We sell a series of carded pocket toys online: each is a numeral that a child opens into a vehicle or weapon. We now need the numeral 5, which becomes a towed field gun. Most returns in this line are toys that arrive half open, lose a piece or show scuffed colour.

1. It changes both ways by hand, without tools, batteries or loose pieces. No step may need more than 10 N from a finger.
2. Shut, it reads as a 5 and is at most 55 mm wide, 62 mm high and 20 mm thick. It goes on our 125 × 160 mm card, in a blister 25 mm deep.
3. Open, it is at least 75 mm long and 60 mm high at the muzzle. It rolls, and its barrel stays at the height the child sets.
4. It carries the series' two couplings: a square socket 5.9 × 6.0 mm and 4 mm deep, and a round post 2.5 mm across and 2.6 mm long.
5. It travels shut without ties, through parcel handling.
6. A finger pushing 15 N on any opened part must not break it or bend it for good. It must also survive 1 m drops onto a hard floor.
7. It is for children from five, to EN 71-1 and ASTM F963. Colour must not chip or rub off.
8. It weighs at most 30 g.
9. We need 200,000 a year, at about 1.20 euros each at the factory gate, with tooling spread over three years.

The maker is a general toy factory with a toolroom, moulding, printing, welding and assembly lines. Its usual suppliers offer castings, pressings, springs, turned and headed parts, fasteners, electronics and packaging.

**Design reasoning**

Positions run from the numeral's lower left corner in its middle plane: X right, Y up, Z out of the face. Sizes are in mm.

**What has to hold, and against what**

1. **Parcel shocks set the friction.** A fender with its wheel weighs about 3.7 g. I allow 20 g of acceleration in the post. With its centre 11 mm from the body pin, that asks 0.0037 × 196 × 11 = 8 N mm. Weight alone would ask a twentieth of it.

2. **Fingers set the strength.** The bad cases are 15 N on the raised muzzle and 15 N sideways on the end of the trail, because both have long levers.

**Turning a 5 into a gun**

3. **The gun's parts lie inside the numeral.** Wheels on the outside would take 2 × 3.8 = 7.6 of the 20 mm allowed and spoil the faces of the 5. So I split the top bar in its middle plane into two fenders, each with a wheel inside. The lower right corner splits into two cab sides, with the barrel between them. The body stands on its head in the gun, so the numeral's bottom is the gun's roof.

4. **Each flap has a double hinge.** A flap must fold through 180° and lie face to face with the body. One pin 2 mm under the face would drive the two 4 mm into each other. One pin in the plane of the face would clear, but its knuckle, 1.75 in radius with a 1 mm wall, makes the toy 21.5 thick. Two pins at Z 7, 4.8 apart on a short link, stay inside the 18 mm body and leave 4.8 + 14 − 18 = 0.8 between the folded faces.

5. **Hinged seams are round.** They have a radius of 2.35 about each pin, so two knuckles pass with 0.1 to spare at any angle. The price is a visible seam about 1.6 wide, and 2.3 at the raised border.

**Joints that stay where they are put**

6. **Friction comes from two narrow ribs in each eye.** An eye tight all round would change its grip sharply with small moulding errors. Here the bore is 1.54 on a 1.5 pin, with two opposite ribs 0.3 wide and 1.4 apart. They bed in and spring the eye's wall. Over a moulding band of ±0.045 the interference stays between 0.055 and 0.145.

7. **The length of the ribbed land sets the drag.** These are estimates for settled joints; new ones drag about twice as hard.

| Joint | Drag, N mm | Asked at 20 g, N mm |
|---|---|---|
| Link on body pin, 3 mm land | 20 | 8 |
| Fender on its link, 1.5 mm land | 10 | 5 |
| Cannon, 1 mm land | 8 | 5 |
| Trail foot, 1.5 mm land | 11 | 2 |

The body pin drags more than the flap's. So a closing flap straightens on its link first, and the link then brings it home with the wheels side by side. At the fender's top edge, turning a new link takes 40 N mm / 20.9 mm = 1.9 N.

**Length and height of the gun**

8. **The trail slides and unfolds.** The arm slides 22 mm and keeps a 16.2 mm tail in the body. Alone it would end at X 70.6. With the raised muzzle 3.3 out at the left, that makes 73.9, short of the 75 asked. A foot folded onto the arm brings the end to X 84.

9. **A moulded leaf holds the slide at both ends.** It is about 10.15 long, 7.2 wide and 1.1 thick at its middle, and bites 0.65. Bending it takes at most 3 × 2,200 × 0.80 × 0.65 / 10.15³ = 3.3 N. On its 40° flank with friction of 0.3, that is up to 5 N to push the trail out. The 45° flank gives 6 N by the same sum, and pushing in also presses the nose upward; I estimate 8 N. A thumb tab stands 1 mm proud of the gun's belly.

10. **The barrel is as long as the shut corner allows.** Its muzzle stops 0.4 from the end wall. It swings 125° through an opening in the cap, to 55° above level. The pivot is 36.7 above the ground, so the muzzle reaches 36.7 + 32.8 sin 55° + 7.8 cos 55° = 68.

11. **The wheels are 18 across and share the top bar.** They dip 3.75 into a well in the body. In the gun they reach 4 mm below the belly, which leaves 3 mm under the thumb tab while the gun is level.

**Where the 5 is thin**

12. **The neck needs help.** The numeral's left slot ends at X 20.5, which leaves a neck at most 5.35 wide in the skin beside the cab seam. With a slot 2 longer it would be 3.35, and a push on the raised muzzle would bring its corner to yield at an estimated 13 N, short of the 15 asked. Strength in bending grows with the square of the width; counted with the width alone, the neck still holds 13 × 5.35 / 3.35 = 21 N. I run the floor of the hump on the deck into the slot's wall, and tie both to the deck with a web. That makes the neck a solid lump nearly 5 thick among walls of 1.3, which may sink at the face and cools slowly; the first mouldings must show whether it needs coring.

13. **The trail's mouth is cemented.** A side load on the drawn-out trail pries the shells apart, and there is no room for a screw beside the mouth. Two fingers of the front shell, 2.5 wide and 3 long, are cemented into the rear shell there.

**Material at 1.20 euros**

14. **Self-coloured ABS for the toy, acetal for the four links.** Moulded-in khaki, yellow and black need no paint booth and cannot chip. Polypropylene is cheaper, but solvent cement does not hold it, and more screws would cost more than it saves. Acetal runs well on steel and can spring at the ribs.

15. **Walls are about 1.3.** A solid 5 of this outline would weigh about 2,490 × 18 × 0.00105 = 47 g. The hollow toy comes to an estimated 26 g.

**Making the pieces**

- All 19 plastic pieces are injection moulded; the volume pays for the tools. Main walls have 1° of draft, and the shells open at the middle plane.
- Side slides form the pin seats and other side openings: three on each shell, two on each fender and cab side, and one for the trail arm's fork.
- Rear pieces largely mirror the front ones; pegs, screw features, the shells' fingers and the cannon's friction eye differ.
- The two wheel pins are cold headed as shoulder rivets. Turning would waste wire and time at 400,000 a year.
- Bought: ten knurled steel hinge pins, all 1.5 in diameter (four 16 long, four 12, one 13, one 8), and four tapping screws of 1.7 (two 5 long, two 6).
- There is no wiring.

**Putting it together**

1. Screw the cannon's halves together. Pin the foot into the trail arm and fold it.
2. Rivet each wheel to its panel and cement the panel into its fender. When dry, pin in the link.
3. Pin a link into each cab side.
4. Press the cannon's pin into the front shell. Lay in the cannon and trail, add the rear shell and drive three screws.
5. Draw the trail out, cement the fingers and the roof cap, let them dry, then push the trail in.
6. Pin the cab links to the body through the cap, and the fender links through 1.8 holes in the shoulders.
7. Fold the toy once each way and pack it shut.

The cemented body is not meant to be opened, so a faulty toy is replaced whole.

**Against the brief**

1. Worked by hand with nothing loose: met. Under 10 N: to be tested; the trail catch is highest, at an estimated 8 N.
2. Shut size: met, 49.3 × 55 × 18 with the imitation rivets. It fits the card and blister. It reads as a 5: one slot opens right above, one left below.
3. Open size: met, about 87 long from muzzle to trail and about 68 high. Rolling, and holding the barrel's elevation: to be tested.
4. Couplings: sizes met, with a socket 5.9 × 6.0 and 4 deep and a post 2.5 across and 2.6 long. Their strength with other digits attached is to be tested.
5. Travel without ties: to be tested; every friction hinge in the table exceeds the 20 g allowance on paper, and the cab's are still to be worked out. A dropped parcel can shock harder: the fender gives way on its link at about 20 × 10 / 5 = 40 g. Unless the packing keeps shocks below that, the blister must be shaped to hold the flaps shut.
6. 15 N push: to be tested, first at the muzzle of the raised cannon. Forced against its stop with the toy held by its deck, it brings a corner of the neck to yield at an estimated 21 N. By estimate, about 20 N sideways on the trail's end brings the corners of its mouth to yield and opens the mouth by 0.35. At an open fender's edge, 15 N puts some 15 × 16.1 / 2.6 = 93 N on its link's stop, whose strength must be worked out before release. The other opened parts, and drops: to be tested.
7. EN 71-1, ASTM F963 and colour fastness: to be tested. The wheels are riveted and the plastic is coloured through; the blackened rivet heads and the nickel on the hinge pins are the finishes that could wear. If either rubs off, those pins must become bare stainless steel.
8. Mass: met by estimate, 26 g; to be weighed.
9. Price: not costed. Tools spread over 600,000 toys, 35 pieces a toy and the assembly have to be priced first. Self-coloured plastic, one hinge-pin diameter, headed rivets and few screws serve it.

The neck is the price of the numeral's slots. The friction ribs and knurl seats also need pin gauges in production, since the feel of every joint depends on them.

design.py (build123d, millimetres) builds the pieces and their assembly, and ends with product, the parts list, where each made piece names the folder of its shop programs. Its other words: bodies: what moves as one, the first standing still; joins: how the copies of a body hold; joints: a tree, each at 0 in the pose drawn; after: joints that move first; holds_by: the pair that keeps a setting, or hand, or load; stops: copies that meet at the end of a range; followers: pushed along until they touch; order: each copy with the way it comes from, and how far; show: about six seconds of the product at work; set: formed after fitting; limbs: a latch, tab or flap that bends as part of its piece; yearly: how many are made in a year; spec: the ratings, loads, sizes and flows of such a product; turn: leaves its place by turning; drives: what moves each axis; tolerances: datums, sizes and fits that matter, by piece. Part 1 of 2:

FILE: design.py
"""Transforming numeral 5: a pocket toy that folds open into a towed field gun.

Pieces are built with X to the right, Y up and Z out of the numeral's face, from the lower left corner of its middle plane.
The body stands on its head in the gun, so the numeral's bottom is the gun's roof.
"""
import math
from functools import cache

from build123d import *


# Numeral
WIDTH, HEIGHT, HALF = 49, 55, 9
CORNER, SMALL_CORNER = 4.5, 2
SEAM_Y, DECK_Y, SEAM_X = 36.5, 17.8, 26
UPPER_SLOT_X, UPPER_SLOT_Y = 34, 41
LOWER_SLOT_Y, HOOK_X, HOOK_Y = (21.5, 25.5), (16, 20.5), 17.5  # the slot's end sets the width of the neck beside the cab seam
BORDER, BORDER_RISE, BORDER_FILLET, BEVEL = 3.2, 0.3, 0.4, 0.7
SEAM_BEVEL = 0.35
WALL, RIB, DRAFT = 1.3, 1, 1
PLAY, SEAT = 0.15, 0.05  # beside a moving piece, and beside a cemented one
RUNNING, LEAD_IN, FLOOR_R = 0.3, 0.3, 0.4  # play on a journal, chamfer of a hole, radius inside a shell
SLOPE = math.tan(math.radians(DRAFT))
FIELD_Z = HALF - BORDER_RISE
FLOOR_Z = FIELD_Z - WALL
BODY_TOP, BODY_END, DECK_TOP = SEAM_Y - PLAY, SEAM_X - PLAY, DECK_Y + PLAY
FENDER_FOOT, CAB_START, CAB_TOP = SEAM_Y + PLAY, SEAM_X + PLAY, DECK_Y - PLAY
OUTSIDE = 2  # how far a cutter runs past the piece

# Every hinge has a solid steel pin. Its knurled end is fast in one lug, and the shank passes through the other. The eye that turns on it
# is a slip fit but for a land of two narrow ribs, which bed in on the pin and spring the eye's wall; the land's length sets the drag
PIN_D, PIN_SEAT_D, PIN_WAY_D, PIN_CHAMFER = 1.5, 1.54, 1.8, 0.25
EYE_D, EYE_RIB_ANGLE, EYE_RAMP = 1.4, 25, 0.6  # between the ribs, their width, and the slope that leads the pin onto them
EYE_BAND, KNURL_SEAT_BAND = [-0.045, 0.045], [-0.04, 0.025]
KNURL_D, KNURL_ROOT_D, KNURL_L, KNURL_RIDGES = 1.63, 1.42, 2.5, 12
FENDER_PIN_L, CAB_PIN_L, CANNON_PIN_L, TRAIL_PIN_L = 16, 12, 13, 8
# Once the acetal has relaxed, a link drags with about 20 N mm on its body pin and 10 on its flap's, and twice that when new.
# So a flap that is shut straightens on its link first, and then the link brings it home, wheel beside wheel
BODY_LAND, FLAP_LAND = 3, 1.5
FOOT_LAND, CANNON_LAND_Z = 1.5, (2.5, 3.5)  # the cannon's land lies where the skin backs its boss

# Double hinges; each pin's joint stops at 0 and at a right angle
PIN_Z, LINK_PITCH, FOLD = 7, 4.8, 90
KNUCKLE_R = 2.35  # hinged seams are rounded about their pins and so wider, to let body and flap pass at any angles
FENDER_LINK_X, CAB_LINK_Y = (10, 19), (4.3, 10.3)
LINK_FACE = FIELD_Z - PIN_Z  # a window ends as far from its pin, where the link's face meets it at a right angle
LINK_END, LINK_TONGUE = 1.6, 2.3  # at 0, a tongue on the link's end lies against the inside of the skin
LINK_NOSE, LINK_NOSE_R, LINK_END_PLAY = 3, 1.9, 0.2  # the fender link's longer end
NOSE_BACK, NOSE_HEEL_R = 0.7, 0.4  # it stops on a bar of the wheel panel
LINK_DRAFT = 0.6  # less draft, so that a link fills its window
SILL_L, SILL_DEPTH = 1, 0.25  # the slope at a window's end
LUG, LUG_Z, CAB_LUG_Z = 2.7, PIN_Z - LINK_FACE, 4.75
FENDER_PIN_X, CAB_PIN_Y = 7.2, 0.3  # where the pins start
FENDER_LUG_X = (FENDER_PIN_X - RIB, FENDER_PIN_X + FENDER_PIN_L)
BODY_PIN_Y, FENDER_PIN_Y = SEAM_Y - LINK_PITCH / 2, SEAM_Y + LINK_PITCH / 2
BODY_PIN_X, CAB_PIN_X = SEAM_X - LINK_PITCH / 2, SEAM_X + LINK_PITCH / 2
NOSE_ROOM, TONGUE_ROOM, LUG_REACH = LINK_NOSE + LINK_END_PLAY, LINK_TONGUE + PLAY, 2
CAB_FRAME_R, CAB_FRAME_SLOT_Y, CAB_FRAME_SLOT_DEPTH = 1.2, 2.7, 0.35
PEG_D, PEG_L, PEG_POST_D = 1.5, 0.8, 2.4
PEG_BOSS_D = 4  # the socket that a peg enters
PEG_WEB_L, FENDER_PEG_WEBS, CAB_PEG_WEB = 1.6, (135, 45), -45  # a web joins each post to the corner behind it: its length and its way
FENDER_PEGS, CAB_PEG = [(3.5, 52.7), (46.7, 52.7)], (43, 2.2)

# Tapping screws close the body and the cannon; the one in the saddle is driven from the front, the others from the back
SCREW_D, SCREW_L, LONG_SCREW_L, SCREW_HEAD_D, SCREW_HEAD_H = 1.7, 5, 6, 3.2, 1.4
SCREW_TIP_D, SCREW_POINT_L, SCREW_RIM_H, SCREW_CROWN_D, RECESS_W, RECESS_DEPTH = 0.3, 1.35, 0.8, 2.2, 0.4, 0.8
PILOT_D, CLEAR_D, WELL_D, BOSS_D, CUP_D, SPIGOT = 1.35, 1.9, 3.5, 3.8, 5.4, 0.5
BODY_SCREWS, SCREW_FLOOR = [(7, 16), (5.3, 30.8)], 1.6
SADDLE_SCREW, SADDLE_SCREW_Z, SADDLE_SPIGOT_D = (34, 15), 2, 3.3

# Body
CAP_Y, TONGUE_Y, TONGUE_HALF = 6.5, 10.3, 4.5
GRILLE_Y, GRILLE_STEP_Y, GRILLE_DEPTH, GRILLE_SLATS = 17.4, 12, 0.9, 4
CAP_WALL, GRILLE_WALL = 1.2, 2.4
VENT_Y, VENT_HALF, VENT_DEPTH, VENT_SLATS = (30.6, 35.2), 5.6, 0.4, 3
WHEEL_WELL_X, THUMB_SLOT_X = (3.9, 24.2), 29.8
HUMP_END_X, HUMP_Y, HUMP_SLOPE_X, HUMP_R, HUMP_WALL = 47.2, 14.5, 44.4, 2, 1.1
HUMP_ROOM_Z, HUMP_STEP_Z = 4.2, 4.5  # the hump is narrower where the cab side's edge swings
# The hump's floor runs on into the hook's wall, and a web behind the skin ties both to the deck
NECK_WEB_Z, NECK_HAUNCH, NECK_END_X, NECK_TOP_Y = 3.4, 2, 30.6, 21.4
POST_X, POST_D, POST_Y = 43.4, 2.5, 11.9
SADDLE_X, SADDLE_HALF = (31.3, 35.6, 37.2), 4.5
GROOVE_X, GROOVE_Y, GROOVE_Z = 9.2, (27, 30.7), 6.6  # the trail's guide; its thick floor backs the fender hinge
TUNNEL_Y, MOUTH_X = 17.45, 44.65  # the floor of the trail's tunnel, and the end of its roof
# A cemented finger joint in the tunnel's roof ties the shells together where the drawn-out trail pries at them
FINGERS_X, FINGER_L, SEAM_END_X = [(34, 36.5), (39, 41.5)], 3, 43
CAP_RIVET_D, CAP_RIVET_Z, CAP_NOTCH_X = 1.6, 2, 24.2

# Fenders and wheels
RIVET_D, RIVET_H, RIVET_Z, RIVET_Y, RIVET_PITCH, RIVETS = 1.4, 0.4, 4.5, 38.9, 3, 5
TOP_PANELS_X, TOP_PANEL_HALF, TOP_PANEL_DEPTH = [(24, 31), (38, 45.5)], 4.2, 0.35
STAY_X, STAY_Y = (30.5, 31.7), 49.6
PANEL_Z, GUARD_Z, GUARD_END_X, GUARD_FOOT_Y = 4.3, 2.3, 25.5, 43
PANEL_PEGS, PANEL_PEG_D, PANEL_POST_D = [(28.4, 51.6), (4, 39.3)], 1.2, 2.6
GUARD_CORE_X, GUARD_CORE_Y = 7, 46  # the mudguard is cored from behind
PLANK_X, PLANK_Y, PLANK_PITCH, PLANKS, SCORE, SCORE_DEPTH = (23.6, 29.8), 41, 1.7, 6, 0.5, 0.2
AXLE = (14, 41.6)
WHEEL_D, WHEEL_Z, TYRE_R, TYRE_WALL = 18, (0.2, 4), 0.9, 1.3
DISH_D, DISH_Z, HUB_D, HUB_Z = 12, 1.5, 6.8, 0.75
TREADS, TREAD_W, TREAD_DEPTH, TREAD_L, TREAD_END_Z = 24, 0.6, 0.45, 1.3, 2.2
AXLE_BOSS_D, AXLE_BOSS_Z = 4.2, 1.9
HOOD_D, HOOD_Z, HOOD_TOP_Y = 14.6, 2.75, 44.6  # a closed hood over the link's end carries the whole root of the boss
# The wheel pin is a shoulder rivet: its shoulder seats on the boss and sets the end play, and its hollow tail is rolled over behind the hood
WHEEL_PIN_D, JOURNAL_D, JOURNAL_PLAY = 2, 3, 0.15
CLINCH_D, CLINCH_H, CLINCH_Z, CLINCH_WELL_D, TAIL_BORE_D = 3, 0.35, 3.65, 3.4, 1.4
WHEEL_PIN_Z = HUB_Z - SEAT
HUB_CAP_D, HUB_CAP_H = 4.2, 0.55

# Cab sides
CAB_WINDOW_PANE, CAB_HATCH = (40.5, 45.3, 6.7, 13.7), (33.8, 38.8, 4.6, 7.2)
CAB_SLOT_X, CAB_SLOT_Y, CAB_SLOT_W, CAB_SLOT_PITCH, CAB_SLOTS = 34.3, (9, 16.4), 1, 1.5, 3
CAB_END_PANELS_Y, CAB_END_PANEL_HALF, CAB_SKYLIGHT = [(5, 7.4), (7.9, 16.4)], 5.4, (1.2, 3.6, 1, 4.2)
CAB_NOTCH_Y = 17  # the folded trail slides out over the shut cab's end wall
RELIEF, SUNK = 0.3, 0.2  # height of a step, depth of a panel

# Cannon
PIVOT, BEARING_D, PIVOT_BOSS_D, PIVOT_SEAT_Z = (14.5, 3.7), 4.8, 3.4, 6.8
BORE_Y, BREECH_X, STEP_X, MUZZLE_X = 8.2, 30.3, 38.4, 47.3
JACKET_D, BARREL_D, MUZZLE_D, MUZZLE_L, BORE_D = 8.6, 5.4, 6.6, 1.8, 3
BREECH_HALF, PLATE_HALF, PLATE_X, PLATE_Y = 4.1, 4.4, 20.1, (4.9, 12.8)
COLLAR_D, SIGHT_X, SIGHT_HALF = 9, 22.6, 3.4
SOCKET_X, SOCKET_DEPTH, BREECH_R, BREECH_ANGLES, SIGHT_Y = (20.6, 27.6), 4, 11, (80, 210), 13.9
CANNON_SCREW, CANNON_WELL_D, DIMPLE, DIMPLE_D = (23.3, BORE_Y), 4.4, (17.6, 12.3), 1.5
CANNON_WALL, CANNON_SCREW_Z, CANNON_SPIGOT, CANNON_CUP_D = 1.1, 2.1, 1.1, 5.8
CANNON_PEG, CANNON_PEG_L, CANNON_PEG_BOSS_D = (34.4, BORE_Y), 1.8, 3.4  # clocks the halves about their screw
ELEVATION = 125

# Trail; the foot's sizes run from the knuckle, as it stands out straight
KNUCKLE, KNUCKLE_D, TRAIL_HALF, FORK_HALF = (45.4, 26.1), 6.4, 4.8, 2
TRAIL_TRAVEL, FOOT_FOLD = 22, 195
ARM_Y, ARM_BAR_X, BUTT = (26.8, 34.9), 37.3, 0.25
TRAIL_WALL, FORK_WALL_ANGLES = 1.15, (145, 125)
# The arm's tail stays in the body, 16 long in its grooves; it is lower, to clear the stowed wheels and the lower slot
TAIL_L, TAIL_TOP, GIRDER_TOP, RISE_X, RAMP_X = 16.2, 32.3, 32.7, (15.5, 18), (23.6, 27.5)
WEB_HALF, CHORD, WING_END = 0.7, 1.4, 3
# A thumb tab stands 1 proud of the gun's belly and works the slide; stowed, it lies between a screw boss and the wheels
THUMB_X, THUMB_TOP, THUMB_HALF, THUMB_ROOT_HALF = (4.3, 5.7, 7.8), 37.4, 2, 4
THUMB_ROOT = [(THUMB_X[0], 33.8), (6.2, 33.8), (9.6, 31.1), (10.9, 32.2), (7.55, ARM_Y[1]), (THUMB_X[0], ARM_Y[1])]
# A leaf on the arm clicks past either end of the shoulder's wall: about 5 N push the trail out, and 8 N push it in
CATCH_X, CATCH_Y, CATCH_HALF, CATCH_NOSE_X, CATCH_BITE = (22.2, 33.5), (33.7, 34.8), 3.6, 23.35, 0.65
CATCH_OUT_RAMP, CATCH_IN_RAMP = 45, 40  # the flanks that hold it out, and in
FOOT = [(BUTT, 0.6), (4.1, 0.6), (5.3, 3.1), (15.2, 3.35), (16.6, 10), (11.5, 11.3), (10.3, 8.8), (BUTT, 8.8)]
FOOT_WINDOWS = [
    [(1.4, 4.3), (6.9, 4.3), (6.9, 7.7), (1.4, 7.7)],
    [(8.1, 4.3), (9.6, 4.3), (12.3, 8.1), (8.1, 7.7)],
    [(11.1, 4.4), (14.2, 4.5), (15.1, 8.3), (13.9, 8.3)],
]
FOOT_GUSSET = [(3.8, 1.9), (4.4, 3.2), (2.7, 3.2)]
TUNNEL_HALF = TRAIL_HALF + PLAY
HUMP_HALF = TUNNEL_HALF + RIB

NUMERAL = [
    (CORNER, 0), (WIDTH - CORNER, 0), (WIDTH, CORNER), (WIDTH, BODY_TOP - CORNER), (WIDTH - CORNER, BODY_TOP),
    (UPPER_SLOT_X, BODY_TOP), (UPPER_SLOT_X, UPPER_SLOT_Y), (WIDTH, UPPER_SLOT_Y), (WIDTH, HEIGHT),
    (SMALL_CORNER, HEIGHT), (0, HEIGHT - SMALL_CORNER), (0, LOWER_SLOT_Y[1] + SMALL_CORNER), (SMALL_CORNER, LOWER_SLOT_Y[1]),
    (HOOK_X[1], LOWER_SLOT_Y[1]), (HOOK_X[1], HOOK_Y), (HOOK_X[0], HOOK_Y), (HOOK_X[0], LOWER_SLOT_Y[0]), (0, LOWER_SLOT_Y[0]), (0, CORNER),
]
FIELD_EDGE = [*NUMERAL[:9], (0, HEIGHT), (0, LOWER_SLOT_Y[1]), *NUMERAL[13:]]
CAP_RAIL_Y = BORDER + BORDER_RISE + SEAT
CAP_SLOPE = CORNER + CAP_RAIL_Y * math.sqrt(2)  # X + Y along the cap's slanted seam
BODY_SHARE = [
    (-OUTSIDE, CAP_Y), (CAP_SLOPE - CAP_Y, CAP_Y), (CAP_SLOPE - CAP_RAIL_Y, CAP_RAIL_Y), (BODY_END, CAP_RAIL_Y),
    (BODY_END, DECK_TOP), (WIDTH + OUTSIDE, DECK_TOP), (WIDTH + OUTSIDE, BODY_TOP), (-OUTSIDE, BODY_TOP),
]
LOWER_ROOM = [
    (WALL, 0), (CAB_START, 0), (CAB_START, HUMP_Y), (HOOK_X[1], HUMP_Y), (HOOK_X[1] - NECK_HAUNCH, HOOK_Y - WALL),
    (HOOK_X[0] - WALL, HOOK_Y - WALL), (HOOK_X[0] - WALL, LOWER_SLOT_Y[0] - WALL), (WALL, LOWER_SLOT_Y[0] - WALL),
]
UPPER_ROOM = [(HOOK_X[1], DECK_TOP + NECK_HAUNCH), (HOOK_X[1] + NECK_HAUNCH, DECK_TOP), (WIDTH, DECK_TOP), *NUMERAL[3:5], (0, BODY_TOP), *NUMERAL[11:14]]
TUNNEL = [(SEAM_X - RIB, NECK_TOP_Y), (NECK_END_X, TUNNEL_Y), (WIDTH + OUTSIDE, TUNNEL_Y), (WIDTH + OUTSIDE, BODY_TOP - WALL), (SEAM_X - RIB, BODY_TOP - WALL)]
HUMP_ROOM = [(SADDLE_X[2], HUMP_Y + HUMP_WALL), (HUMP_SLOPE_X - RIB / 2, HUMP_Y + HUMP_WALL), (HUMP_END_X - WALL, DECK_TOP), (SADDLE_X[2], DECK_TOP)]
FENDER_ROOM = [(0, SEAM_Y - OUTSIDE), (UPPER_SLOT_X, SEAM_Y - OUTSIDE), *NUMERAL[6:11]]
CAB_ROOM = [(SEAM_X - OUTSIDE, 0), *NUMERAL[1:3], (WIDTH, DECK_Y + OUTSIDE), (SEAM_X - OUTSIDE, DECK_Y + OUTSIDE)]
ROOF_X = PIVOT[0] - PIVOT[1] * math.tan(math.radians(ELEVATION / 2))  # the land that stops the raised cannon
SIDE = Plane.YZ  # sketches in (Y, Z), at a height X
PLAN = Plane.ZX  # sketches in (Z, X), at a height Y
BASE = Plane.XZ  # sketches in (X, Z), at a height -Y


def rect(x0, x1, y0, y1):
    return [(x0, y0), (x1, y0), (x1, y1), (x0, y1)]


def polar(centre, radius, angle):
    return (centre[0] + radius * math.cos(math.radians(angle)), centre[1] + radius * math.sin(math.radians(angle)))


def inset(points, by):
    """An anticlockwise outline with every edge moved inward."""
    moved = []
    for before, corner, after in zip(points[-1:] + points, points, points[1:] + points[:1]):
        a, b = (Vector(corner) - Vector(before)).normalized(), (Vector(after) - Vector(corner)).normalized()
        reach = by / (1 + a.dot(b))
        moved.append((corner[0] - (a.Y + b.Y) * reach, corner[1] + (a.X + b.X) * reach))
    return moved


def sketch(points, height=0, plane=Plane.XY, radius=0):
    """An anticlockwise outline at a height over the plane, its corners rounded to the radius."""
    face = Face(Wire.make_polygon([plane.from_local_coords((*point, height)) for point in points]))
    return face.fillet_2d(radius, face.vertices()) if radius else face


def disc(centre, d, height=0, plane=Plane.XY):
    return Face(Wire.make_circle(d / 2, Plane(plane.from_local_coords((*centre, height)), plane.x_dir, plane.z_dir)))


def drafted(points, start, end, plane=Plane.XY):
    """The two sections of a block or pocket that narrows by the draft from start to end."""
    return [sketch(points, start, plane), sketch(inset(points, abs(end - start) * SLOPE), end, plane)]


def drafted_disc(centre, d, start, end):
    return [disc(centre, d, start), disc(centre, d - 2 * abs(end - start) * SLOPE, end)]


def sunk(points, height, way, plane=Plane.XY):
    """The sections of a shallow panel with bevelled edges, sunk the given way."""
    return [sketch(points, height, plane), sketch(inset(points, SUNK), height + way * SUNK, plane)]


def bevelled(points, bevel):
    """The sections of half the numeral's thickness: drafted sides, and a bevel round the face."""
    lean = (HALF - bevel) * SLOPE
    return [*drafted(points, 0, HALF - bevel), sketch(inset(points, lean + bevel), HALF)]


def lead_in(centre, d, height, way, plane=Plane.XY, size=LEAD_IN):
    """The sections of the chamfer at the mouth of a hole that runs the given way."""
    return [disc(centre, d + 2 * size, height, plane), disc(centre, d, height + way * size, plane)]


def slats(y0, y1, count, depth, tooth):
    """The section of a louvred recess in the left side."""
    pitch = (y1 - y0) / count
    teeth = [point for k in range(count) for point in ((depth, y0 + k * pitch), (depth - tooth, y0 + (k + 0.7) * pitch))]
    return [(-OUTSIDE, y0), *teeth, (depth, y1), (-OUTSIDE, y1)]


def sill(edge, way, height, plane):
    """The section, in (along, Z), of the slope beyond a window's end."""
    return sketch([(edge, FIELD_Z - SILL_DEPTH), (edge + way * SILL_L, FIELD_Z), (edge, FIELD_Z)][::way], height, plane)


def seam_corner(pin, way, height, plane, inner=False):
    """The section, in (along, Z), of what a seam loses outside its knuckle: at the face, and if inner toward the middle plane too."""
    along = sorted((pin, pin + way * (KNUCKLE_R + RELIEF)))
    return sketch(rect(*along, 0 if inner else PIN_Z, HALF), height, plane) - disc((pin, PIN_Z), 2 * KNUCKLE_R, height, plane)


def dome_radius(d, height):
    return (d * d / 4 + height * height) / (2 * height)


CAP_ROOM = inset([(CORNER, 0), (SEAM_X + OUTSIDE, 0), (SEAM_X + OUTSIDE, SEAM_Y), (0, SEAM_Y), (0, CORNER)], CAP_WALL)
RAIL_TOP = BODY_PIN_Y - LUG_REACH
CAP_LUG_X = BODY_PIN_X - LINK_FACE - SILL_L
# Beside the trail's mouth the shoulder is solid about the pin's way; it leads the trail's side load from the guide into the tunnel's roof
SHOULDER_X = FENDER_LUG_X[1] + FENDER_PIN_L - RIB  # it guides the pin until the tip is in the lug
SHOULDER = [(SHOULDER_X, RAIL_TOP - RIB), (WIDTH - RIB, RAIL_TOP - RIB), (WIDTH - RIB, RAIL_TOP), (MOUTH_X, BODY_TOP - RIB), (SHOULDER_X, BODY_TOP - RIB)]
CORE_TIP, CORE_TIP_D = (BODY_PIN_Y + PLAY, PIN_Z - PLAY), 1  # a hole in the seat's floor lets its long core be held at both ends
# What is cored out of each shell from its middle plane: (outline, depth)
BODY_HOLLOWS = [
    (LOWER_ROOM, FLOOR_Z),
    (inset(UPPER_ROOM, WALL), FLOOR_Z),
    (rect(HOOK_X[1] + WALL, NECK_END_X, HUMP_Y + HUMP_WALL, NECK_TOP_Y + RIB), NECK_WEB_Z),
    (HUMP_ROOM, HUMP_ROOM_Z),
    (TUNNEL, TUNNEL_HALF),  # the trail's tunnel
    (rect(MOUTH_X, WIDTH + OUTSIDE, RAIL_TOP, BODY_TOP), TUNNEL_HALF),  # its mouth
    (rect(*WHEEL_WELL_X, BODY_PIN_Y, SEAM_Y + RIB), LUG_Z),  # the wheels' well
    (rect(WHEEL_WELL_X[1] - RIB, THUMB_SLOT_X, BODY_PIN_Y, SEAM_Y + RIB), THUMB_HALF + PLAY),  # the thumb tab's slot
    (rect(SEAM_END_X, MOUTH_X + RIB, BODY_PIN_Y, SEAM_Y + RIB), PLAY),  # a gap stops the cement short of the catch
]
FINGER_NOTCHES = [(rect(x0 - SEAT, x1 + SEAT, BODY_PIN_Y, SEAM_Y + RIB), FINGER_L + SEAT) for x0, x1 in FINGERS_X]
FENDER_HOLLOWS = [
    (inset(FENDER_ROOM, WALL), FLOOR_Z),
    (rect(STAY_X[1], WIDTH - WALL, SEAM_Y, STAY_Y), LUG_Z),  # the walls round the upper slot are low
    (rect(UPPER_SLOT_X - RIB / 2, WIDTH - WALL, UPPER_SLOT_Y - RIB / 2, STAY_Y), PIN_Z - RIB / 2),
    *[(rect(x0, x1, HEIGHT - TOP_PANEL_DEPTH, HEIGHT + OUTSIDE), TOP_PANEL_HALF) for x0, x1 in TOP_PANELS_X],  # shallow panels in the top
]
CAB_HOLLOWS = [
    (inset(CAB_ROOM, WALL), FLOOR_Z),
    (rect(WIDTH - 2 * WALL, WIDTH + OUTSIDE, CAB_NOTCH_Y, DECK_Y + RIB), TUNNEL_HALF),
]


def hollow(outline, depth):
    """A drafted room from the middle plane; one that reaches a shell's floor is rounded there."""
    with BuildPart() as room:
        loft(drafted(outline, 0, depth), ruled=True)
        if depth == FLOOR_Z:
            fillet(room.faces().sort_by(Axis.Z)[-1].edges(), FLOOR_R)
    return room.part


def fender_pin_seat(y):
    """The blind seat of a fender pin, and its wider way in from the right."""
    with BuildPart() as seat:
        extrude(disc((y, PIN_Z), PIN_SEAT_D, FENDER_PIN_X, SIDE), FENDER_PIN_L)
        loft(lead_in((y, PIN_Z), PIN_SEAT_D, FENDER_LUG_X[1], -1, SIDE, (PIN_WAY_D - PIN_SEAT_D) / 2))
        extrude(disc((y, PIN_Z), PIN_WAY_D, FENDER_LUG_X[1], SIDE), WIDTH)
    return seat.part


def eye(centre, land, end, angle=90):
    """Half of a friction eye from Z = 0 to the lead-in at its end, with two opposite ribs at the angle, between the land's heights."""
    low, high = land
    section = [(EYE_D / 2, low), (PIN_WAY_D / 2, low - EYE_RAMP), (PIN_WAY_D / 2, high + EYE_RAMP), (EYE_D / 2, high)]
    with BuildPart() as rib:
        revolve(sketch(section, 0, BASE), Axis.Z, EYE_RIB_ANGLE)
    with BuildPart() as bore:
        extrude(disc(centre, PIN_SEAT_D), end)
        with Locations(centre), PolarLocations(0, 2, start_angle=angle - EYE_RIB_ANGLE / 2):
            add(rib.part, mode=Mode.SUBTRACT)
        loft(lead_in(centre, PIN_SEAT_D, end, -1, size=PLAY))
    return bore.part


def nose_room():
    """What the fender link's end sweeps in the wheel panel; the bar beside it stops the link both ways."""
    beyond_bar = sketch(rect(FENDER_PIN_Y - NOSE_BACK, HEIGHT, 0, PIN_Z), FENDER_LINK_X[0], SIDE)
    with BuildPart() as room:
        extrude(disc((FENDER_PIN_Y, PIN_Z), 2 * NOSE_ROOM, FENDER_LINK_X[0], SIDE) & beyond_bar, FENDER_LINK_X[1] - FENDER_LINK_X[0])
    return room.part


@cache
def numeral_half():
    """The skin that the shells and flaps are cut from: the front half of the numeral, with its raised border."""
    with BuildPart() as skin:
        loft(bevelled(NUMERAL, BEVEL), ruled=True)
        field = [sketch(inset(FIELD_EDGE, BORDER), HALF, radius=BORDER_FILLET), sketch(inset(FIELD_EDGE, BORDER + BORDER_RISE), FIELD_Z, radius=BORDER_FILLET)]
        loft(field, ruled=True, mode=Mode.SUBTRACT)
    return skin.part


@cache
def hump():
    """Half of the hood on the deck, under the folded trail."""
    start, top = BODY_END - RIB, DECK_TOP + RIB
    end = HUMP_END_X + RIB * (HUMP_END_X - HUMP_SLOPE_X) / (DECK_TOP - HUMP_Y)
    with BuildPart() as hood:
        loft(drafted([(start, HUMP_Y), (HUMP_SLOPE_X, HUMP_Y), (end, top), (start, top)], 0, HUMP_HALF), ruled=True)
        crown = [e for e in hood.edges() if e.center().Y < DECK_Y - RIB / 2 and e.center().Z > RIB and e.center().X > SEAM_X]
        fillet(crown, HUMP_R)
        extrude(sketch(rect(0, CAB_PIN_X + RELIEF, 0, SEAM_Y), HUMP_STEP_Z), HALF, mode=Mode.SUBTRACT)
    return hood.part


@cache
def body_shell():
    """What the two body shells share."""
    sub = Mode.SUBTRACT
    link_x, link_y = FENDER_LINK_X, CAB_LINK_Y
    with BuildPart() as shell:
        add(numeral_half())
        loft(bevelled(BODY_SHARE, SEAM_BEVEL), ruled=True, mode=Mode.INTERSECT)
        extrude(seam_corner(BODY_PIN_Y, 1, 0, SIDE), UPPER_SLOT_X + RELIEF, mode=sub)
        extrude(seam_corner(BODY_PIN_X, 1, -DECK_TOP, BASE), DECK_TOP, mode=sub)
        add(hump())
        for outline, depth in BODY_HOLLOWS:
            add(hollow(outline, depth), mode=sub)
        # Post, and the saddle that the stowed barrel lies on
        with BuildSketch():
            with Locations((POST_X, POST_Y)):
                Rectangle(POST_D / 2, HUMP_Y - POST_Y + RIB / 2, align=(Align.MIN, Align.MIN))
            chamfer(vertices().group_by(Axis.Y)[0].sort_by(Axis.X)[-1], LEAD_IN)
        revolve(axis=Axis((POST_X, 0, 0), (0, -1, 0)), revolution_arc=180)
        seat_y, root_y = BORE_Y + JACKET_D / 2, HUMP_Y + RIB / 2
        loft(drafted([(SADDLE_X[0], seat_y), (SADDLE_X[1], seat_y), (SADDLE_X[2], root_y), (SADDLE_X[0], root_y)], 0, SADDLE_HALF), ruled=True)
        # The trail's guide groove
        guide = rect(GROOVE_X - 2 * RIB, WIDTH - RIB, LOWER_SLOT_Y[1] + RELIEF, RAIL_TOP)
        extrude(sketch(guide, TUNNEL_HALF), FLOOR_Z - TUNNEL_HALF)
        extrude(sketch(rect(GROOVE_X, GROOVE_X + TAIL_L + TRAIL_TRAVEL, *GROOVE_Y), TUNNEL_HALF), GROOVE_Z - TUNNEL_HALF, mode=sub)
        # Cannon bearing, with its rib
        extrude(sketch(rect(PIVOT[0] - BEARING_D, PIVOT[0] + BEARING_D, PIVOT[1] + RELIEF, PIVOT[1] + RELIEF + WALL), LUG_Z), FLOOR_Z - LUG_Z)
        loft(drafted_disc(PIVOT, BEARING_D, FLOOR_Z, BREECH_HALF + PLAY))
        extrude(disc(PIVOT, PIN_SEAT_D), PIVOT_SEAT_Z, mode=sub)
        loft(lead_in(PIVOT, PIN_SEAT_D, BREECH_HALF + PLAY, 1, size=PLAY), mode=sub)
        # Fender hinge: lugs, window, room for the link's tongue, and the pin's way in through the shoulder
        for lug_x in ((FENDER_LUG_X[0], link_x[0]), (link_x[1], FENDER_LUG_X[1])):
            extrude(sketch(rect(*lug_x, RAIL_TOP, BODY_TOP - RIB), LUG_Z), FLOOR_Z - LUG_Z)
        extrude(sketch(rect(*link_x, BODY_PIN_Y - LINK_FACE, SEAM_Y)), HALF, mode=sub)
        extrude(sketch(rect(*link_x, BODY_PIN_Y - TONGUE_ROOM, BODY_PIN_Y)), FLOOR_Z, mode=sub)
        extrude(sill(BODY_PIN_Y - LINK_FACE, -1, link_x[0], SIDE), link_x[1] - link_x[0], mode=sub)
        extrude(sketch(SHOULDER, TUNNEL_HALF), FLOOR_Z - TUNNEL_HALF)
        add(fender_pin_seat(BODY_PIN_Y), mode=sub)
        extrude(disc(CORE_TIP, CORE_TIP_D, FENDER_LUG_X[0], SIDE), FENDER_PIN_X - FENDER_LUG_X[0], mode=sub)
        # Cab hinge: lug, window, notch for the cap's lug, and pin seat
        extrude(sketch(rect(BODY_PIN_X - LUG_REACH, BODY_END - PLAY, link_y[1], link_y[1] + LUG), LUG_Z), FLOOR_Z - LUG_Z)
        extrude(sketch(rect(BODY_PIN_X - LINK_FACE, SEAM_X, 0, link_y[1])), HALF, mode=sub)
        extrude(sketch(rect(CAP_LUG_X, SEAM_X, 0, link_y[0])), HALF, mode=sub)
        extrude(sill(BODY_PIN_X - LINK_FACE, -1, -link_y[1], BASE), link_y[1], mode=sub)
        extrude(disc((PIN_Z, BODY_PIN_X), PIN_SEAT_D, 0, PLAN), CAB_PIN_Y + CAB_PIN_L, mode=sub)
        loft(lead_in((PIN_Z, BODY_PIN_X), PIN_SEAT_D, link_y[1], 1, PLAN, PLAY), mode=sub)
        # Left side: the seat of the cap's tongue, the grille and the vent
        loft(drafted(rect(RIB, GRILLE_WALL, CAP_Y + PLAY, GRILLE_Y + RIB), FLOOR_Z, 0), ruled=True)
        loft(drafted(rect(-OUTSIDE, GRILLE_WALL + RIB, 0, CAP_Y + RIB / 2), 0, TONGUE_HALF + SEAT), ruled=True, mode=sub)
        extrude(sketch(rect(-OUTSIDE, CAP_WALL + SEAT, 0, GRILLE_STEP_Y)), TONGUE_HALF + SEAT, mode=sub)
        extrude(sketch(slats(GRILLE_STEP_Y, GRILLE_Y, GRILLE_SLATS, GRILLE_DEPTH, GRILLE_DEPTH * 2 / 3)), TONGUE_HALF + SEAT, mode=sub)
        extrude(sketch(slats(*VENT_Y, VENT_SLATS, VENT_DEPTH, VENT_DEPTH / 2)), VENT_HALF, mode=sub)
    return shell.part


def make_front_shell():
    with BuildPart() as shell:
        add(body_shell())
        # Fingers on the tunnel's roof, with their lead-ins
        for span in FINGERS_X:
            loft(drafted(rect(*span, BODY_TOP - WALL, BODY_TOP), 0, -FINGER_L), ruled=True)
        chamfer(shell.edges().group_by(Axis.Z)[0].filter_by(Axis.Y), LEAD_IN)
        # Web from the upper screw boss to the guide and the lug
        x, y = BODY_SCREWS[1]
        extrude(sketch(rect(x, GROOVE_X - RIB, y - BOSS_D / 2, y + BOSS_D / 2), LUG_Z), FLOOR_Z - LUG_Z)
        # Screw bosses, whose tips locate the rear shell
        for place in BODY_SCREWS:
            loft(drafted_disc(place, BOSS_D + 2 * FLOOR_Z * SLOPE, FLOOR_Z, -SPIGOT))
            extrude(disc(place, PILOT_D, -SPIGOT), FLOOR_Z + SPIGOT, mode=Mode.SUBTRACT)
            loft(lead_in(place, PILOT_D, -SPIGOT, 1), mode=Mode.SUBTRACT)
        # Screw well in the saddle
        extrude(disc(SADDLE_SCREW, SADDLE_SPIGOT_D + 2 * SEAT), SPIGOT + SEAT, mode=Mode.SUBTRACT)
        extrude(disc(SADDLE_SCREW, CLEAR_D), SADDLE_SCREW_Z, mode=Mode.SUBTRACT)
        loft(drafted_disc(SADDLE_SCREW, WELL_D + 2 * HUMP_HALF * SLOPE, HUMP_HALF, SADDLE_SCREW_Z), mode=Mode.SUBTRACT)
    return shell.part


def make_rear_shell():
    with BuildPart() as shell:
        add(body_shell())
        # Notches for the front shell's fingers
        for outline, depth in FINGER_NOTCHES:
            add(hollow(outline, depth), mode=Mode.SUBTRACT)
        # Screw wells
        for place in BODY_SCREWS:
            loft(drafted_disc(place, CUP_D + 2 * FLOOR_Z * SLOPE, FLOOR_Z, 0))
            extrude(disc(place, BOSS_D + 2 * SEAT), SPIGOT, mode=Mode.SUBTRACT)
            extrude(disc(place, CLEAR_D), SCREW_FLOOR, mode=Mode.SUBTRACT)
            loft(drafted_disc(place, WELL_D + 2 * FLOOR_Z * SLOPE, HALF, SCREW_FLOOR), mode=Mode.SUBTRACT)
        # Spigot and pilot hole of the saddle's screw
        extrude(disc(SADDLE_SCREW, SADDLE_SPIGOT_D), -SPIGOT)
        extrude(disc(SADDLE_SCREW, PILOT_D, -SPIGOT), SPIGOT + SCREW_L - SADDLE_SCREW_Z + 2 * RELIEF, mode=Mode.SUBTRACT)
        loft(lead_in(SADDLE_SCREW, PILOT_D, -SPIGOT, 1, size=PLAY), mode=Mode.SUBTRACT)
        mirror(about=Plane.XY, mode=Mode.REPLACE)
    return shell.part


def make_roof_cap():
    """The lower left border of the numeral; the cannon rises between its rails."""
    sub = Mode.SUBTRACT
    opening = PLATE_HALF + PLAY
    with BuildPart() as cap:
        add(numeral_half())
        extrude(sketch(rect(-OUTSIDE, SEAM_X, -OUTSIDE, CAP_Y + OUTSIDE)), HALF, mode=Mode.INTERSECT)
        loft(drafted([*BODY_SHARE[:3], (SEAM_X + OUTSIDE, CAP_RAIL_Y), (SEAM_X + OUTSIDE, SEAM_Y), (-OUTSIDE, SEAM_Y)], 0, HALF), ruled=True, mode=sub)
        extrude(sketch(CAP_ROOM), FLOOR_Z + PLAY, mode=sub)
        # Lug of the cab hinge
        extrude(sketch(rect(CAP_LUG_X + SEAT, SEAM_X, RIB, CAB_LINK_Y[0]), CAB_LUG_Z), FIELD_Z - SILL_DEPTH - CAB_LUG_Z)
        extrude(sketch(rect(CAP_NOTCH_X, SEAM_X, RIB, CAB_LINK_Y[0]), CAB_LUG_Z), FIELD_Z - CAB_LUG_Z)
        loft(bevelled(rect(-OUTSIDE, BODY_END, -OUTSIDE, TONGUE_Y), SEAM_BEVEL), ruled=True, mode=Mode.INTERSECT)
        extrude(seam_corner(BODY_PIN_X, 1, -CAP_Y, BASE), CAP_Y, mode=sub)
        extrude(disc((PIN_Z, BODY_PIN_X), PIN_SEAT_D, 0, PLAN), CAP_Y, mode=sub)
        loft(lead_in((PIN_Z, BODY_PIN_X), PIN_SEAT_D, 0, 1, PLAN), mode=sub)
        # The cannon's opening; its slanted end is the stop, and a haunch backs it
        run = 1 / math.tan(math.radians(180 - ELEVATION))
        land_x = ROOF_X + CAP_WALL * run
        extrude(sketch([(CORNER, CAP_WALL), (land_x, CAP_WALL), (CAP_WALL + RIB / 2, CORNER)]), FLOOR_Z + PLAY)
        extrude(sketch([(ROOF_X - OUTSIDE * run, -OUTSIDE), (SEAM_X, -OUTSIDE), (SEAM_X, CAP_Y), (ROOF_X + CAP_Y * run, CAP_Y)]), opening, mode=sub)
        # Rivet on the slope
        add(rivet(CAP_RIVET_D).moved(Plane((CORNER / 2, CORNER / 2, CAP_RIVET_Z), z_dir=(-1, -1, 0)).location))
        mirror(about=Plane.XY)
        # Tongue
        loft(drafted(rect(-TONGUE_HALF, TONGUE_HALF, SEAT * 2, CAP_WALL), CAP_Y - RIB / 2, TONGUE_Y, PLAN), ruled=True)
    return cap.part


@cache
def fender():
    """Half of the numeral's top bar; its inside is a flank of the gun."""
    sub = Mode.SUBTRACT
    link_x = FENDER_LINK_X
    with BuildPart() as flap:
        add(numeral_half())
        loft(bevelled(rect(-OUTSIDE, WIDTH + OUTSIDE, FENDER_FOOT, HEIGHT + OUTSIDE), SEAM_BEVEL), ruled=True, mode=Mode.INTERSECT)
        extrude(seam_corner(FENDER_PIN_Y, -1, 0, SIDE), WIDTH, mode=sub)
        for outline, depth in FENDER_HOLLOWS:
            add(hollow(outline, depth), mode=sub)
        # Stay under the top
        loft(drafted(rect(STAY_X[0] - SEAT * 2, STAY_X[1] + SEAT * 2, STAY_Y, HEIGHT - RIB / 2), FLOOR_Z, 0), ruled=True)
        # Posts of the wheel panel
        for place in PANEL_PEGS:
            extrude(disc(place, PANEL_POST_D, LUG_Z), FLOOR_Z - LUG_Z)
            extrude(disc(place, PANEL_PEG_D, PANEL_Z + PLAY), LUG_Z - PANEL_Z)
        # Hinge: housing, window, and the pin's way in through the slot
        extrude(sketch(rect(*FENDER_LUG_X, FENDER_FOOT + PLAY, FENDER_PIN_Y + NOSE_ROOM + WALL), LUG_Z), FLOOR_Z - LUG_Z)
        extrude(sketch(rect(*link_x, SEAM_Y, FENDER_PIN_Y + NOSE_ROOM)), HALF, mode=sub)
        extrude(sill(FENDER_PIN_Y + NOSE_ROOM, 1, link_x[0], SIDE), link_x[1] - link_x[0], mode=sub)
        add(fender_pin_seat(FENDER_PIN_Y), mode=sub)
        # Rivets on the end
        for k in range(RIVETS):
            add(rivet(RIVET_D).moved(Plane((RIVET_Z * SLOPE, RIVET_Y + k * RIVET_PITCH, RIVET_Z), z_dir=(-1, 0, 0)).location))
    return flap.part


@cache
def rivet(d):
    """An imitation rivet head on Z = 0, with a root that sinks into the wall."""
    with BuildPart() as head:
        with BuildSketch(Plane.XZ):
            with BuildLine():
                Polyline((0, RIVET_H), (0, -RELIEF), (d / 2, -RELIEF), (d / 2, 0))
                RadiusArc((0, RIVET_H), (d / 2, 0), dome_radius(d, RIVET_H))
            make_face()
        revolve(axis=Axis.Z)
    return head.part


@cache
def peg():
    """A round-nosed peg that hangs from Z = 0."""
    with BuildPart() as nose:
        Cylinder(PEG_D / 2, PEG_L, align=(Align.CENTER, Align.CENTER, Align.MAX))
        fillet(nose.edges().sort_by(Axis.Z)[0], PEG_D / 2 - SEAT * 2)
    return nose.part


def front_flap(blank, places):
    """A flap with the sockets for the rear flap's pegs."""
    with BuildPart() as flap:
        add(blank)
        for place in places:
            loft(drafted_disc(place, PEG_BOSS_D, FLOOR_Z, 0))
            loft(drafted_disc(place, PEG_D + 2 * PLAY, 0, LUG_Z + RIB), mode=Mode.SUBTRACT)
            loft(lead_in(place, PEG_D + 2 * PLAY, 0, 1, size=PLAY), mode=Mode.SUBTRACT)
    return flap.part


def rear_flap(blank, places, ways):
    """The mirror image of a flap, with the pegs that line the two up when shut."""
    with BuildPart() as flap:
        add(blank)
        for place, way in zip(places, ways):
            loft(drafted_disc(place, PEG_POST_D, FLOOR_Z, 0))
            right, left = (polar(place, PEG_POST_D / 2 - PLAY, way + turn) for turn in (-90, 90))
            loft(drafted([right, polar(right, PEG_WEB_L, way), polar(left, PEG_WEB_L, way), left], FLOOR_Z, 0), ruled=True)
        with Locations(*places):
            add(peg())
        mirror(about=Plane.XY, mode=Mode.REPLACE)
    return flap.part


def make_front_fender():
    return front_flap(fender(), FENDER_PEGS)


def make_rear_fender():
    return rear_flap(fender(), FENDER_PEGS, FENDER_PEG_WEBS)


def make_front_panel():
    """Covers the fender's hinge, and carries the mudguard and the axle."""
    sub = Mode.SUBTRACT
    left, top, foot = WALL + PLAY + SEAT, HEIGHT - WALL - PLAY - SEAT, FENDER_FOOT + PLAY
    arch_r = WHEEL_D / 2 + RIB / 2
    arch_top = AXLE[1] + arch_r
    outline = [(left, foot), (STAY_X[1], foot), (STAY_X[1], STAY_Y - PLAY), (STAY_X[0] - RELIEF, STAY_Y - PLAY), (STAY_X[0] - RELIEF, top), (left, top)]
    reach = math.dist(AXLE, (left, GUARD_FOOT_Y))
    touch = math.degrees(math.atan2(GUARD_FOOT_Y - AXLE[1], left - AXLE[0]) - math.acos(arch_r / reach))
    with BuildSketch(Plane.XY.offset(GUARD_Z)) as guard:
        with BuildLine():
            ThreePointArc(polar(AXLE, arch_r, touch), polar(AXLE, arch_r, (touch + 90) / 2), (AXLE[0], arch_top))
            Polyline((AXLE[0], arch_top), (GUARD_END_X, arch_top), (GUARD_END_X, top), (left, top), (left, GUARD_FOOT_Y), polar(AXLE, arch_r, touch))
        make_face()
    with BuildPart() as panel:
        extrude(sketch(outline, PANEL_Z), LUG_Z - PANEL_Z)
        extrude(guard.sketch, PANEL_Z - GUARD_Z, dir=(0, 0, 1))
        # The slot over the mudguard, the hollow behind it, and the notch for the fender's peg
        notch_x, notch_y = FENDER_PEGS[0][0] + PEG_BOSS_D / 2 + PLAY, FENDER_PEGS[0][1] - PEG_BOSS_D / 2 - PLAY
        extrude(sketch(rect(FENDER_PEGS[0][0], GUARD_END_X - RIB, arch_top + RIB, HEIGHT)), PANEL_Z, mode=sub)
        coring = [(left + RIB, GUARD_CORE_Y), (GUARD_CORE_X, notch_y - RIB), (left + RIB, notch_y - RIB)]
        extrude(sketch(coring, GUARD_Z + RIB), HALF, mode=sub)
        extrude(sketch(rect(0, notch_x, notch_y, HEIGHT)), HALF, mode=sub)
        # Hood over the link's end, axle boss, and the well for the rivet's clinch
        hood = rect(FENDER_LINK_X[0] - WALL, FENDER_LINK_X[1] + WALL, foot, HOOD_TOP_Y)
        extrude(disc(AXLE, HOOD_D, HOOD_Z) & sketch(hood, HOOD_Z), PANEL_Z - HOOD_Z)
        extrude(disc(AXLE, AXLE_BOSS_D, AXLE_BOSS_Z), HOOD_Z - AXLE_BOSS_Z)
        add(nose_room(), mode=sub)
        extrude(disc(AXLE, WHEEL_PIN_D + SEAT), HALF, mode=sub)
        extrude(disc(AXLE, CLINCH_WELL_D, CLINCH_Z), HALF, mode=sub)
        loft(lead_in(AXLE, WHEEL_PIN_D + SEAT, AXLE_BOSS_Z, 1, size=2 * SEAT), mode=sub)
        for place in PANEL_PEGS:
            extrude(disc(place, PANEL_PEG_D + 2 * SEAT), HALF, mode=sub)
        # Planks
        for k in range(PLANKS):
            y = PLANK_Y + k * PLANK_PITCH
            extrude(sketch([(y, PANEL_Z), (y + SCORE, PANEL_Z), (y + SCORE / 2, PANEL_Z + SCORE_DEPTH)], PLANK_X[0], SIDE), PLANK_X[1] - PLANK_X[0], mode=sub)
    return panel.part


def make_rear_panel():
    with BuildPart() as panel:
        add(make_front_panel())
        mirror(about=Plane.XY, mode=Mode.REPLACE)
    return panel.part


@cache
def cab_side():
    """Half of the numeral's lower right corner; its inside is a side of the gun's cab."""
    sub = Mode.SUBTRACT
    link_y = CAB_LINK_Y
    with BuildPart() as flap:
        add(numeral_half())
        for outline, depth in CAB_HOLLOWS:
            add(hollow(outline, depth), mode=sub)
        # Hinge frame with its slot; the knuckle is round inside too, and the cannon's socket lies in the notch that this leaves
        room_x = CAB_PIN_X + TONGUE_ROOM
        with BuildSketch(Plane.XY.offset(CAB_LUG_Z)) as frame:
            Polygon(*rect(SEAM_X, room_x + WALL, RIB, link_y[1] + LUG), align=None)
            fillet(frame.vertices().group_by(Axis.Y)[-1].sort_by(Axis.X)[-1], CAB_FRAME_R)
        extrude(amount=FLOOR_Z - CAB_LUG_Z)
        loft(bevelled(rect(CAB_START, WIDTH + OUTSIDE, -OUTSIDE, CAB_TOP), SEAM_BEVEL), ruled=True, mode=Mode.INTERSECT)
        extrude(sketch(rect(SEAM_X, room_x, WALL + RELIEF, CAB_FRAME_SLOT_Y), CAB_LUG_Z), CAB_FRAME_SLOT_DEPTH, mode=sub)
        extrude(seam_corner(CAB_PIN_X, -1, -DECK_Y, BASE, inner=True), DECK_Y, mode=sub)
        # Link window, room for the link's tongue, and pin seat
        extrude(sketch(rect(SEAM_X, CAB_PIN_X + LINK_FACE, *link_y)), HALF, mode=sub)
        extrude(sketch(rect(CAB_PIN_X, room_x, *link_y)), FLOOR_Z, mode=sub)
        extrude(sill(CAB_PIN_X + LINK_FACE, 1, -link_y[1], BASE), link_y[1] - link_y[0], mode=sub)
        extrude(disc((PIN_Z, CAB_PIN_X), PIN_SEAT_D, 0, PLAN), CAB_PIN_Y + CAB_PIN_L, mode=sub)
        loft(lead_in((PIN_Z, CAB_PIN_X), PIN_SEAT_D, PIN_Z * SLOPE - SEAT, 1, PLAN), mode=sub)
        # Window, hatch and louvre slots
        slots_x = [CAB_SLOT_X + k * CAB_SLOT_PITCH for k in range(CAB_SLOTS)]
        for pane in (CAB_WINDOW_PANE, CAB_HATCH, *[(x, x + CAB_SLOT_W, *CAB_SLOT_Y) for x in slots_x]):
            loft(sunk(rect(*pane), FLOOR_Z, 1), ruled=True, mode=sub)
        # Panels on the end, and the skylight in the slope
        for y0, y1 in CAB_END_PANELS_Y:
            loft(sunk(rect(y0, y1, -OUTSIDE, CAB_END_PANEL_HALF), WIDTH, -1, SIDE), ruled=True, mode=sub)
        y0, y1, z0, z1 = CAB_SKYLIGHT
        x = WIDTH - CORNER - RELIEF
        extrude(sketch([(x + y0, y0), (WIDTH, y0), (WIDTH, y1), (x + y1, y1)], z0), z1 - z0, mode=sub)
    return flap.part


def make_front_cab():
    return front_flap(cab_side(), [CAB_PEG])


def make_rear_cab():
    return rear_flap(cab_side(), [CAB_PEG], [CAB_PEG_WEB])


def link(window, nose):
    """A double hinge block along Z, its face toward +Y and its end in the flap toward +X; that end has a nose or a tongue."""
    half, pin_x = (window[1] - window[0]) / 2 - PLAY, LINK_PITCH / 2
    with BuildSketch() as tongue:
        Polygon(*rect(pin_x - RIB, pin_x + LINK_TONGUE, -LINK_FACE, FLOOR_Z - PIN_Z), align=None)
        fillet(tongue.vertices().group_by(Axis.X)[-1].sort_by(Axis.Y)[0], LINK_FACE)
    with BuildSketch() as long_end:
        Polygon(*rect(pin_x - RIB, pin_x + LINK_NOSE, -NOSE_BACK, LINK_FACE), align=None)
        fillet(long_end.vertices().group_by(Axis.X)[-1].sort_by(Axis.Y)[0], NOSE_HEEL_R)
        fillet(long_end.vertices().group_by(Axis.X)[-1].sort_by(Axis.Y)[-1], LINK_NOSE_R)
    with BuildPart() as block:
        with BuildSketch(Plane.XY.offset(-half)):
            RectangleRounded(LINK_PITCH + 2 * LINK_END, 2 * LINK_FACE, LINK_END)
            add(tongue.sketch.mirror(Plane.YZ))
            add(long_end.sketch if nose else tongue.sketch)
        extrude(amount=2 * half, taper=LINK_DRAFT)
        for x, land in ((-pin_x, BODY_LAND), (pin_x, FLAP_LAND)):
            bore = eye((x, 0), (0, land / 2), half)
            add([bore, bore.mirror(Plane.XY)], mode=Mode.SUBTRACT)
    return block.part


def make_fender_link():
    return link(FENDER_LINK_X, nose=True)


def make_cab_link():
    return link(CAB_LINK_Y, nose=False)


def breech_outline(less, top=SIGHT_Y):
    """The side view of the breech block, with every edge moved inward."""
    nose_r, back_r = PIVOT[1] - less, BREECH_R - less
    front = SOCKET_X[1] - less
    start, tail = BREECH_ANGLES
    end = tail - math.degrees(math.acos(nose_r / back_r))
    with BuildSketch() as outline:
        with BuildLine():
            Polyline((PIVOT[0], less), (front, less), (front, top - less), polar(PIVOT, back_r, start))
            ThreePointArc(polar(PIVOT, back_r, start), polar(PIVOT, back_r, (start + end) / 2), polar(PIVOT, back_r, end))
            Line(polar(PIVOT, back_r, end), polar(PIVOT, nose_r, tail))
            ThreePointArc(polar(PIVOT, nose_r, tail), polar(PIVOT, nose_r, (tail + 270) / 2), (PIVOT[0], less))
        make_face()
    return outline.sketch.face()

@cache
def cannon_half():
    sub = Mode.SUBTRACT
    lean, room_z = BREECH_HALF * SLOPE, BREECH_HALF - CANNON_WALL
    bore = Axis((0, BORE_Y, 0), (1, 0, 0))
    ring_x = MUZZLE_X - MUZZLE_L
    with BuildPart() as half:
        loft([breech_outline(0), Pos(Z=BREECH_HALF) * breech_outline(lean)], ruled=True)
        extrude(sketch(rect(SIGHT_X, BREECH_X, PLATE_Y[1] + RELIEF / 2, HUMP_Y), SIGHT_HALF), RIB, mode=sub)
        # Receiver with its bevelled plate
        plate = rect(PLATE_X, BREECH_X, *PLATE_Y)
        loft(drafted(rect(SOCKET_X[1] - RIB, BREECH_X, *PLATE_Y), 0, BREECH_HALF), ruled=True)
        loft([sketch(inset(plate, lean), BREECH_HALF), sketch(inset(plate, lean + RELIEF), PLATE_HALF)], ruled=True)
        # Collar, and the stepped barrel with its muzzle ring
        with BuildSketch(Plane.XY.shift_origin((0, BORE_Y, 0))) as barrel:
            collar_x = (SOCKET_X[1] - RIB, BREECH_X + RELIEF)
            Polygon((collar_x[0], 0), (MUZZLE_X, 0), (MUZZLE_X, MUZZLE_D / 2), (ring_x, MUZZLE_D / 2), (ring_x, BARREL_D / 2), (STEP_X, BARREL_D / 2),
                    (STEP_X, JACKET_D / 2), (collar_x[1], JACKET_D / 2), (collar_x[1], COLLAR_D / 2), (collar_x[0], COLLAR_D / 2), align=None)
            fillet([v for v in barrel.vertices() if v.X > STEP_X - RIB and v.Y > BARREL_D / 2 + PLAY], RIB / 2)
        revolve(axis=bore, revolution_arc=180)
        split(bisect_by=Plane.XY.offset(PLATE_HALF), keep=Keep.BOTTOM)
        # Hollow
        extrude(breech_outline(CANNON_WALL, PLATE_Y[1]), room_z, dir=(0, 0, 1), mode=sub)
        with BuildSketch(Plane.XY.shift_origin((0, BORE_Y, 0))):
            step, inner = STEP_X - CANNON_WALL, room_z - RELIEF / 3
            Polygon((SOCKET_X[1], 0), (MUZZLE_X, 0), (MUZZLE_X, BORE_D / 2), (step, BORE_D / 2), (step, inner), (SOCKET_X[1], inner), align=None)
        revolve(axis=bore, revolution_arc=180, mode=sub)
        # Square socket under the breech
        extrude(sketch(rect(SOCKET_X[0] - CANNON_WALL, SOCKET_X[1] - RELIEF, RIB / 2, SOCKET_DEPTH + CANNON_WALL)), room_z)
        extrude(sketch(rect(SOCKET_X[0], SOCKET_X[1] - CANNON_WALL, -OUTSIDE, SOCKET_DEPTH)), room_z, mode=sub)
        # Boss of the pivot pin, and the dimple
        extrude(disc(PIVOT, PIVOT_BOSS_D), room_z)
        loft([disc(DIMPLE, DIMPLE_D, BREECH_HALF), disc(DIMPLE, DIMPLE_D / 2, BREECH_HALF - RELIEF * 2 / 3)], mode=sub)
    return half.part


def make_front_cannon():
    with BuildPart() as half:
        add(cannon_half())
        # Screw boss, whose tip locates the rear half
        extrude(disc(CANNON_SCREW, BOSS_D, -CANNON_SPIGOT), CANNON_SPIGOT + BREECH_HALF - CANNON_WALL)
        extrude(disc(CANNON_SCREW, PILOT_D, -CANNON_SPIGOT), CANNON_SPIGOT + PLATE_HALF - RIB, mode=Mode.SUBTRACT)
        loft(lead_in(CANNON_SCREW, PILOT_D, -CANNON_SPIGOT, 1), mode=Mode.SUBTRACT)
        # Socket of the rear half's peg, and the eye that drags on the pin; its ribs lie across the force of the stops
        extrude(disc(CANNON_PEG, CANNON_PEG_BOSS_D), BREECH_HALF - CANNON_WALL)
        extrude(disc(CANNON_PEG, PEG_D + 2 * SEAT), CANNON_PEG_L + RELIEF, mode=Mode.SUBTRACT)
        loft(lead_in(CANNON_PEG, PEG_D + 2 * SEAT, 0, 1, size=PLAY), mode=Mode.SUBTRACT)
        add(eye(PIVOT, CANNON_LAND_Z, BREECH_HALF, angle=0), mode=Mode.SUBTRACT)
    return half.part


def make_rear_cannon():
    with BuildPart() as half:
        add(cannon_half())
        # Screw well, joined by webs to the socket and the bulkhead
        x, y = CANNON_SCREW
        extrude(disc(CANNON_SCREW, CANNON_CUP_D), BREECH_HALF - CANNON_WALL)
        for web in (rect(x - BOSS_D / 2, x + BOSS_D / 2, SOCKET_DEPTH + RIB / 2, y), rect(x, SOCKET_X[1] - RIB / 2, y - BOSS_D / 2, y + BOSS_D / 2)):
            extrude(sketch(web), BREECH_HALF - CANNON_WALL)
        extrude(disc(CANNON_SCREW, BOSS_D + 2 * SEAT), CANNON_SPIGOT, mode=Mode.SUBTRACT)
        extrude(disc(CANNON_SCREW, CLEAR_D), PLATE_HALF, mode=Mode.SUBTRACT)
        extrude(disc(CANNON_SCREW, WELL_D, CANNON_SCREW_Z), PLATE_HALF, mode=Mode.SUBTRACT)
        extrude(disc(CANNON_SCREW, CANNON_WELL_D, PLATE_HALF - 2 * RELIEF), PLATE_HALF, mode=Mode.SUBTRACT)
        # Peg, and the pin's slip fit
        extrude(disc(CANNON_PEG, PEG_POST_D), BREECH_HALF - CANNON_WALL)
        extrude(disc(CANNON_PEG, PEG_D), -CANNON_PEG_L)
        chamfer(half.edges().sort_by(Axis.Z)[0], LEAD_IN)
        extrude(disc(PIVOT, PIN_SEAT_D), BREECH_HALF, mode=Mode.SUBTRACT)
        loft(lead_in(PIVOT, PIN_SEAT_D, 0, 1, size=PLAY), mode=Mode.SUBTRACT)
        mirror(about=Plane.XY, mode=Mode.REPLACE)
    return half.part
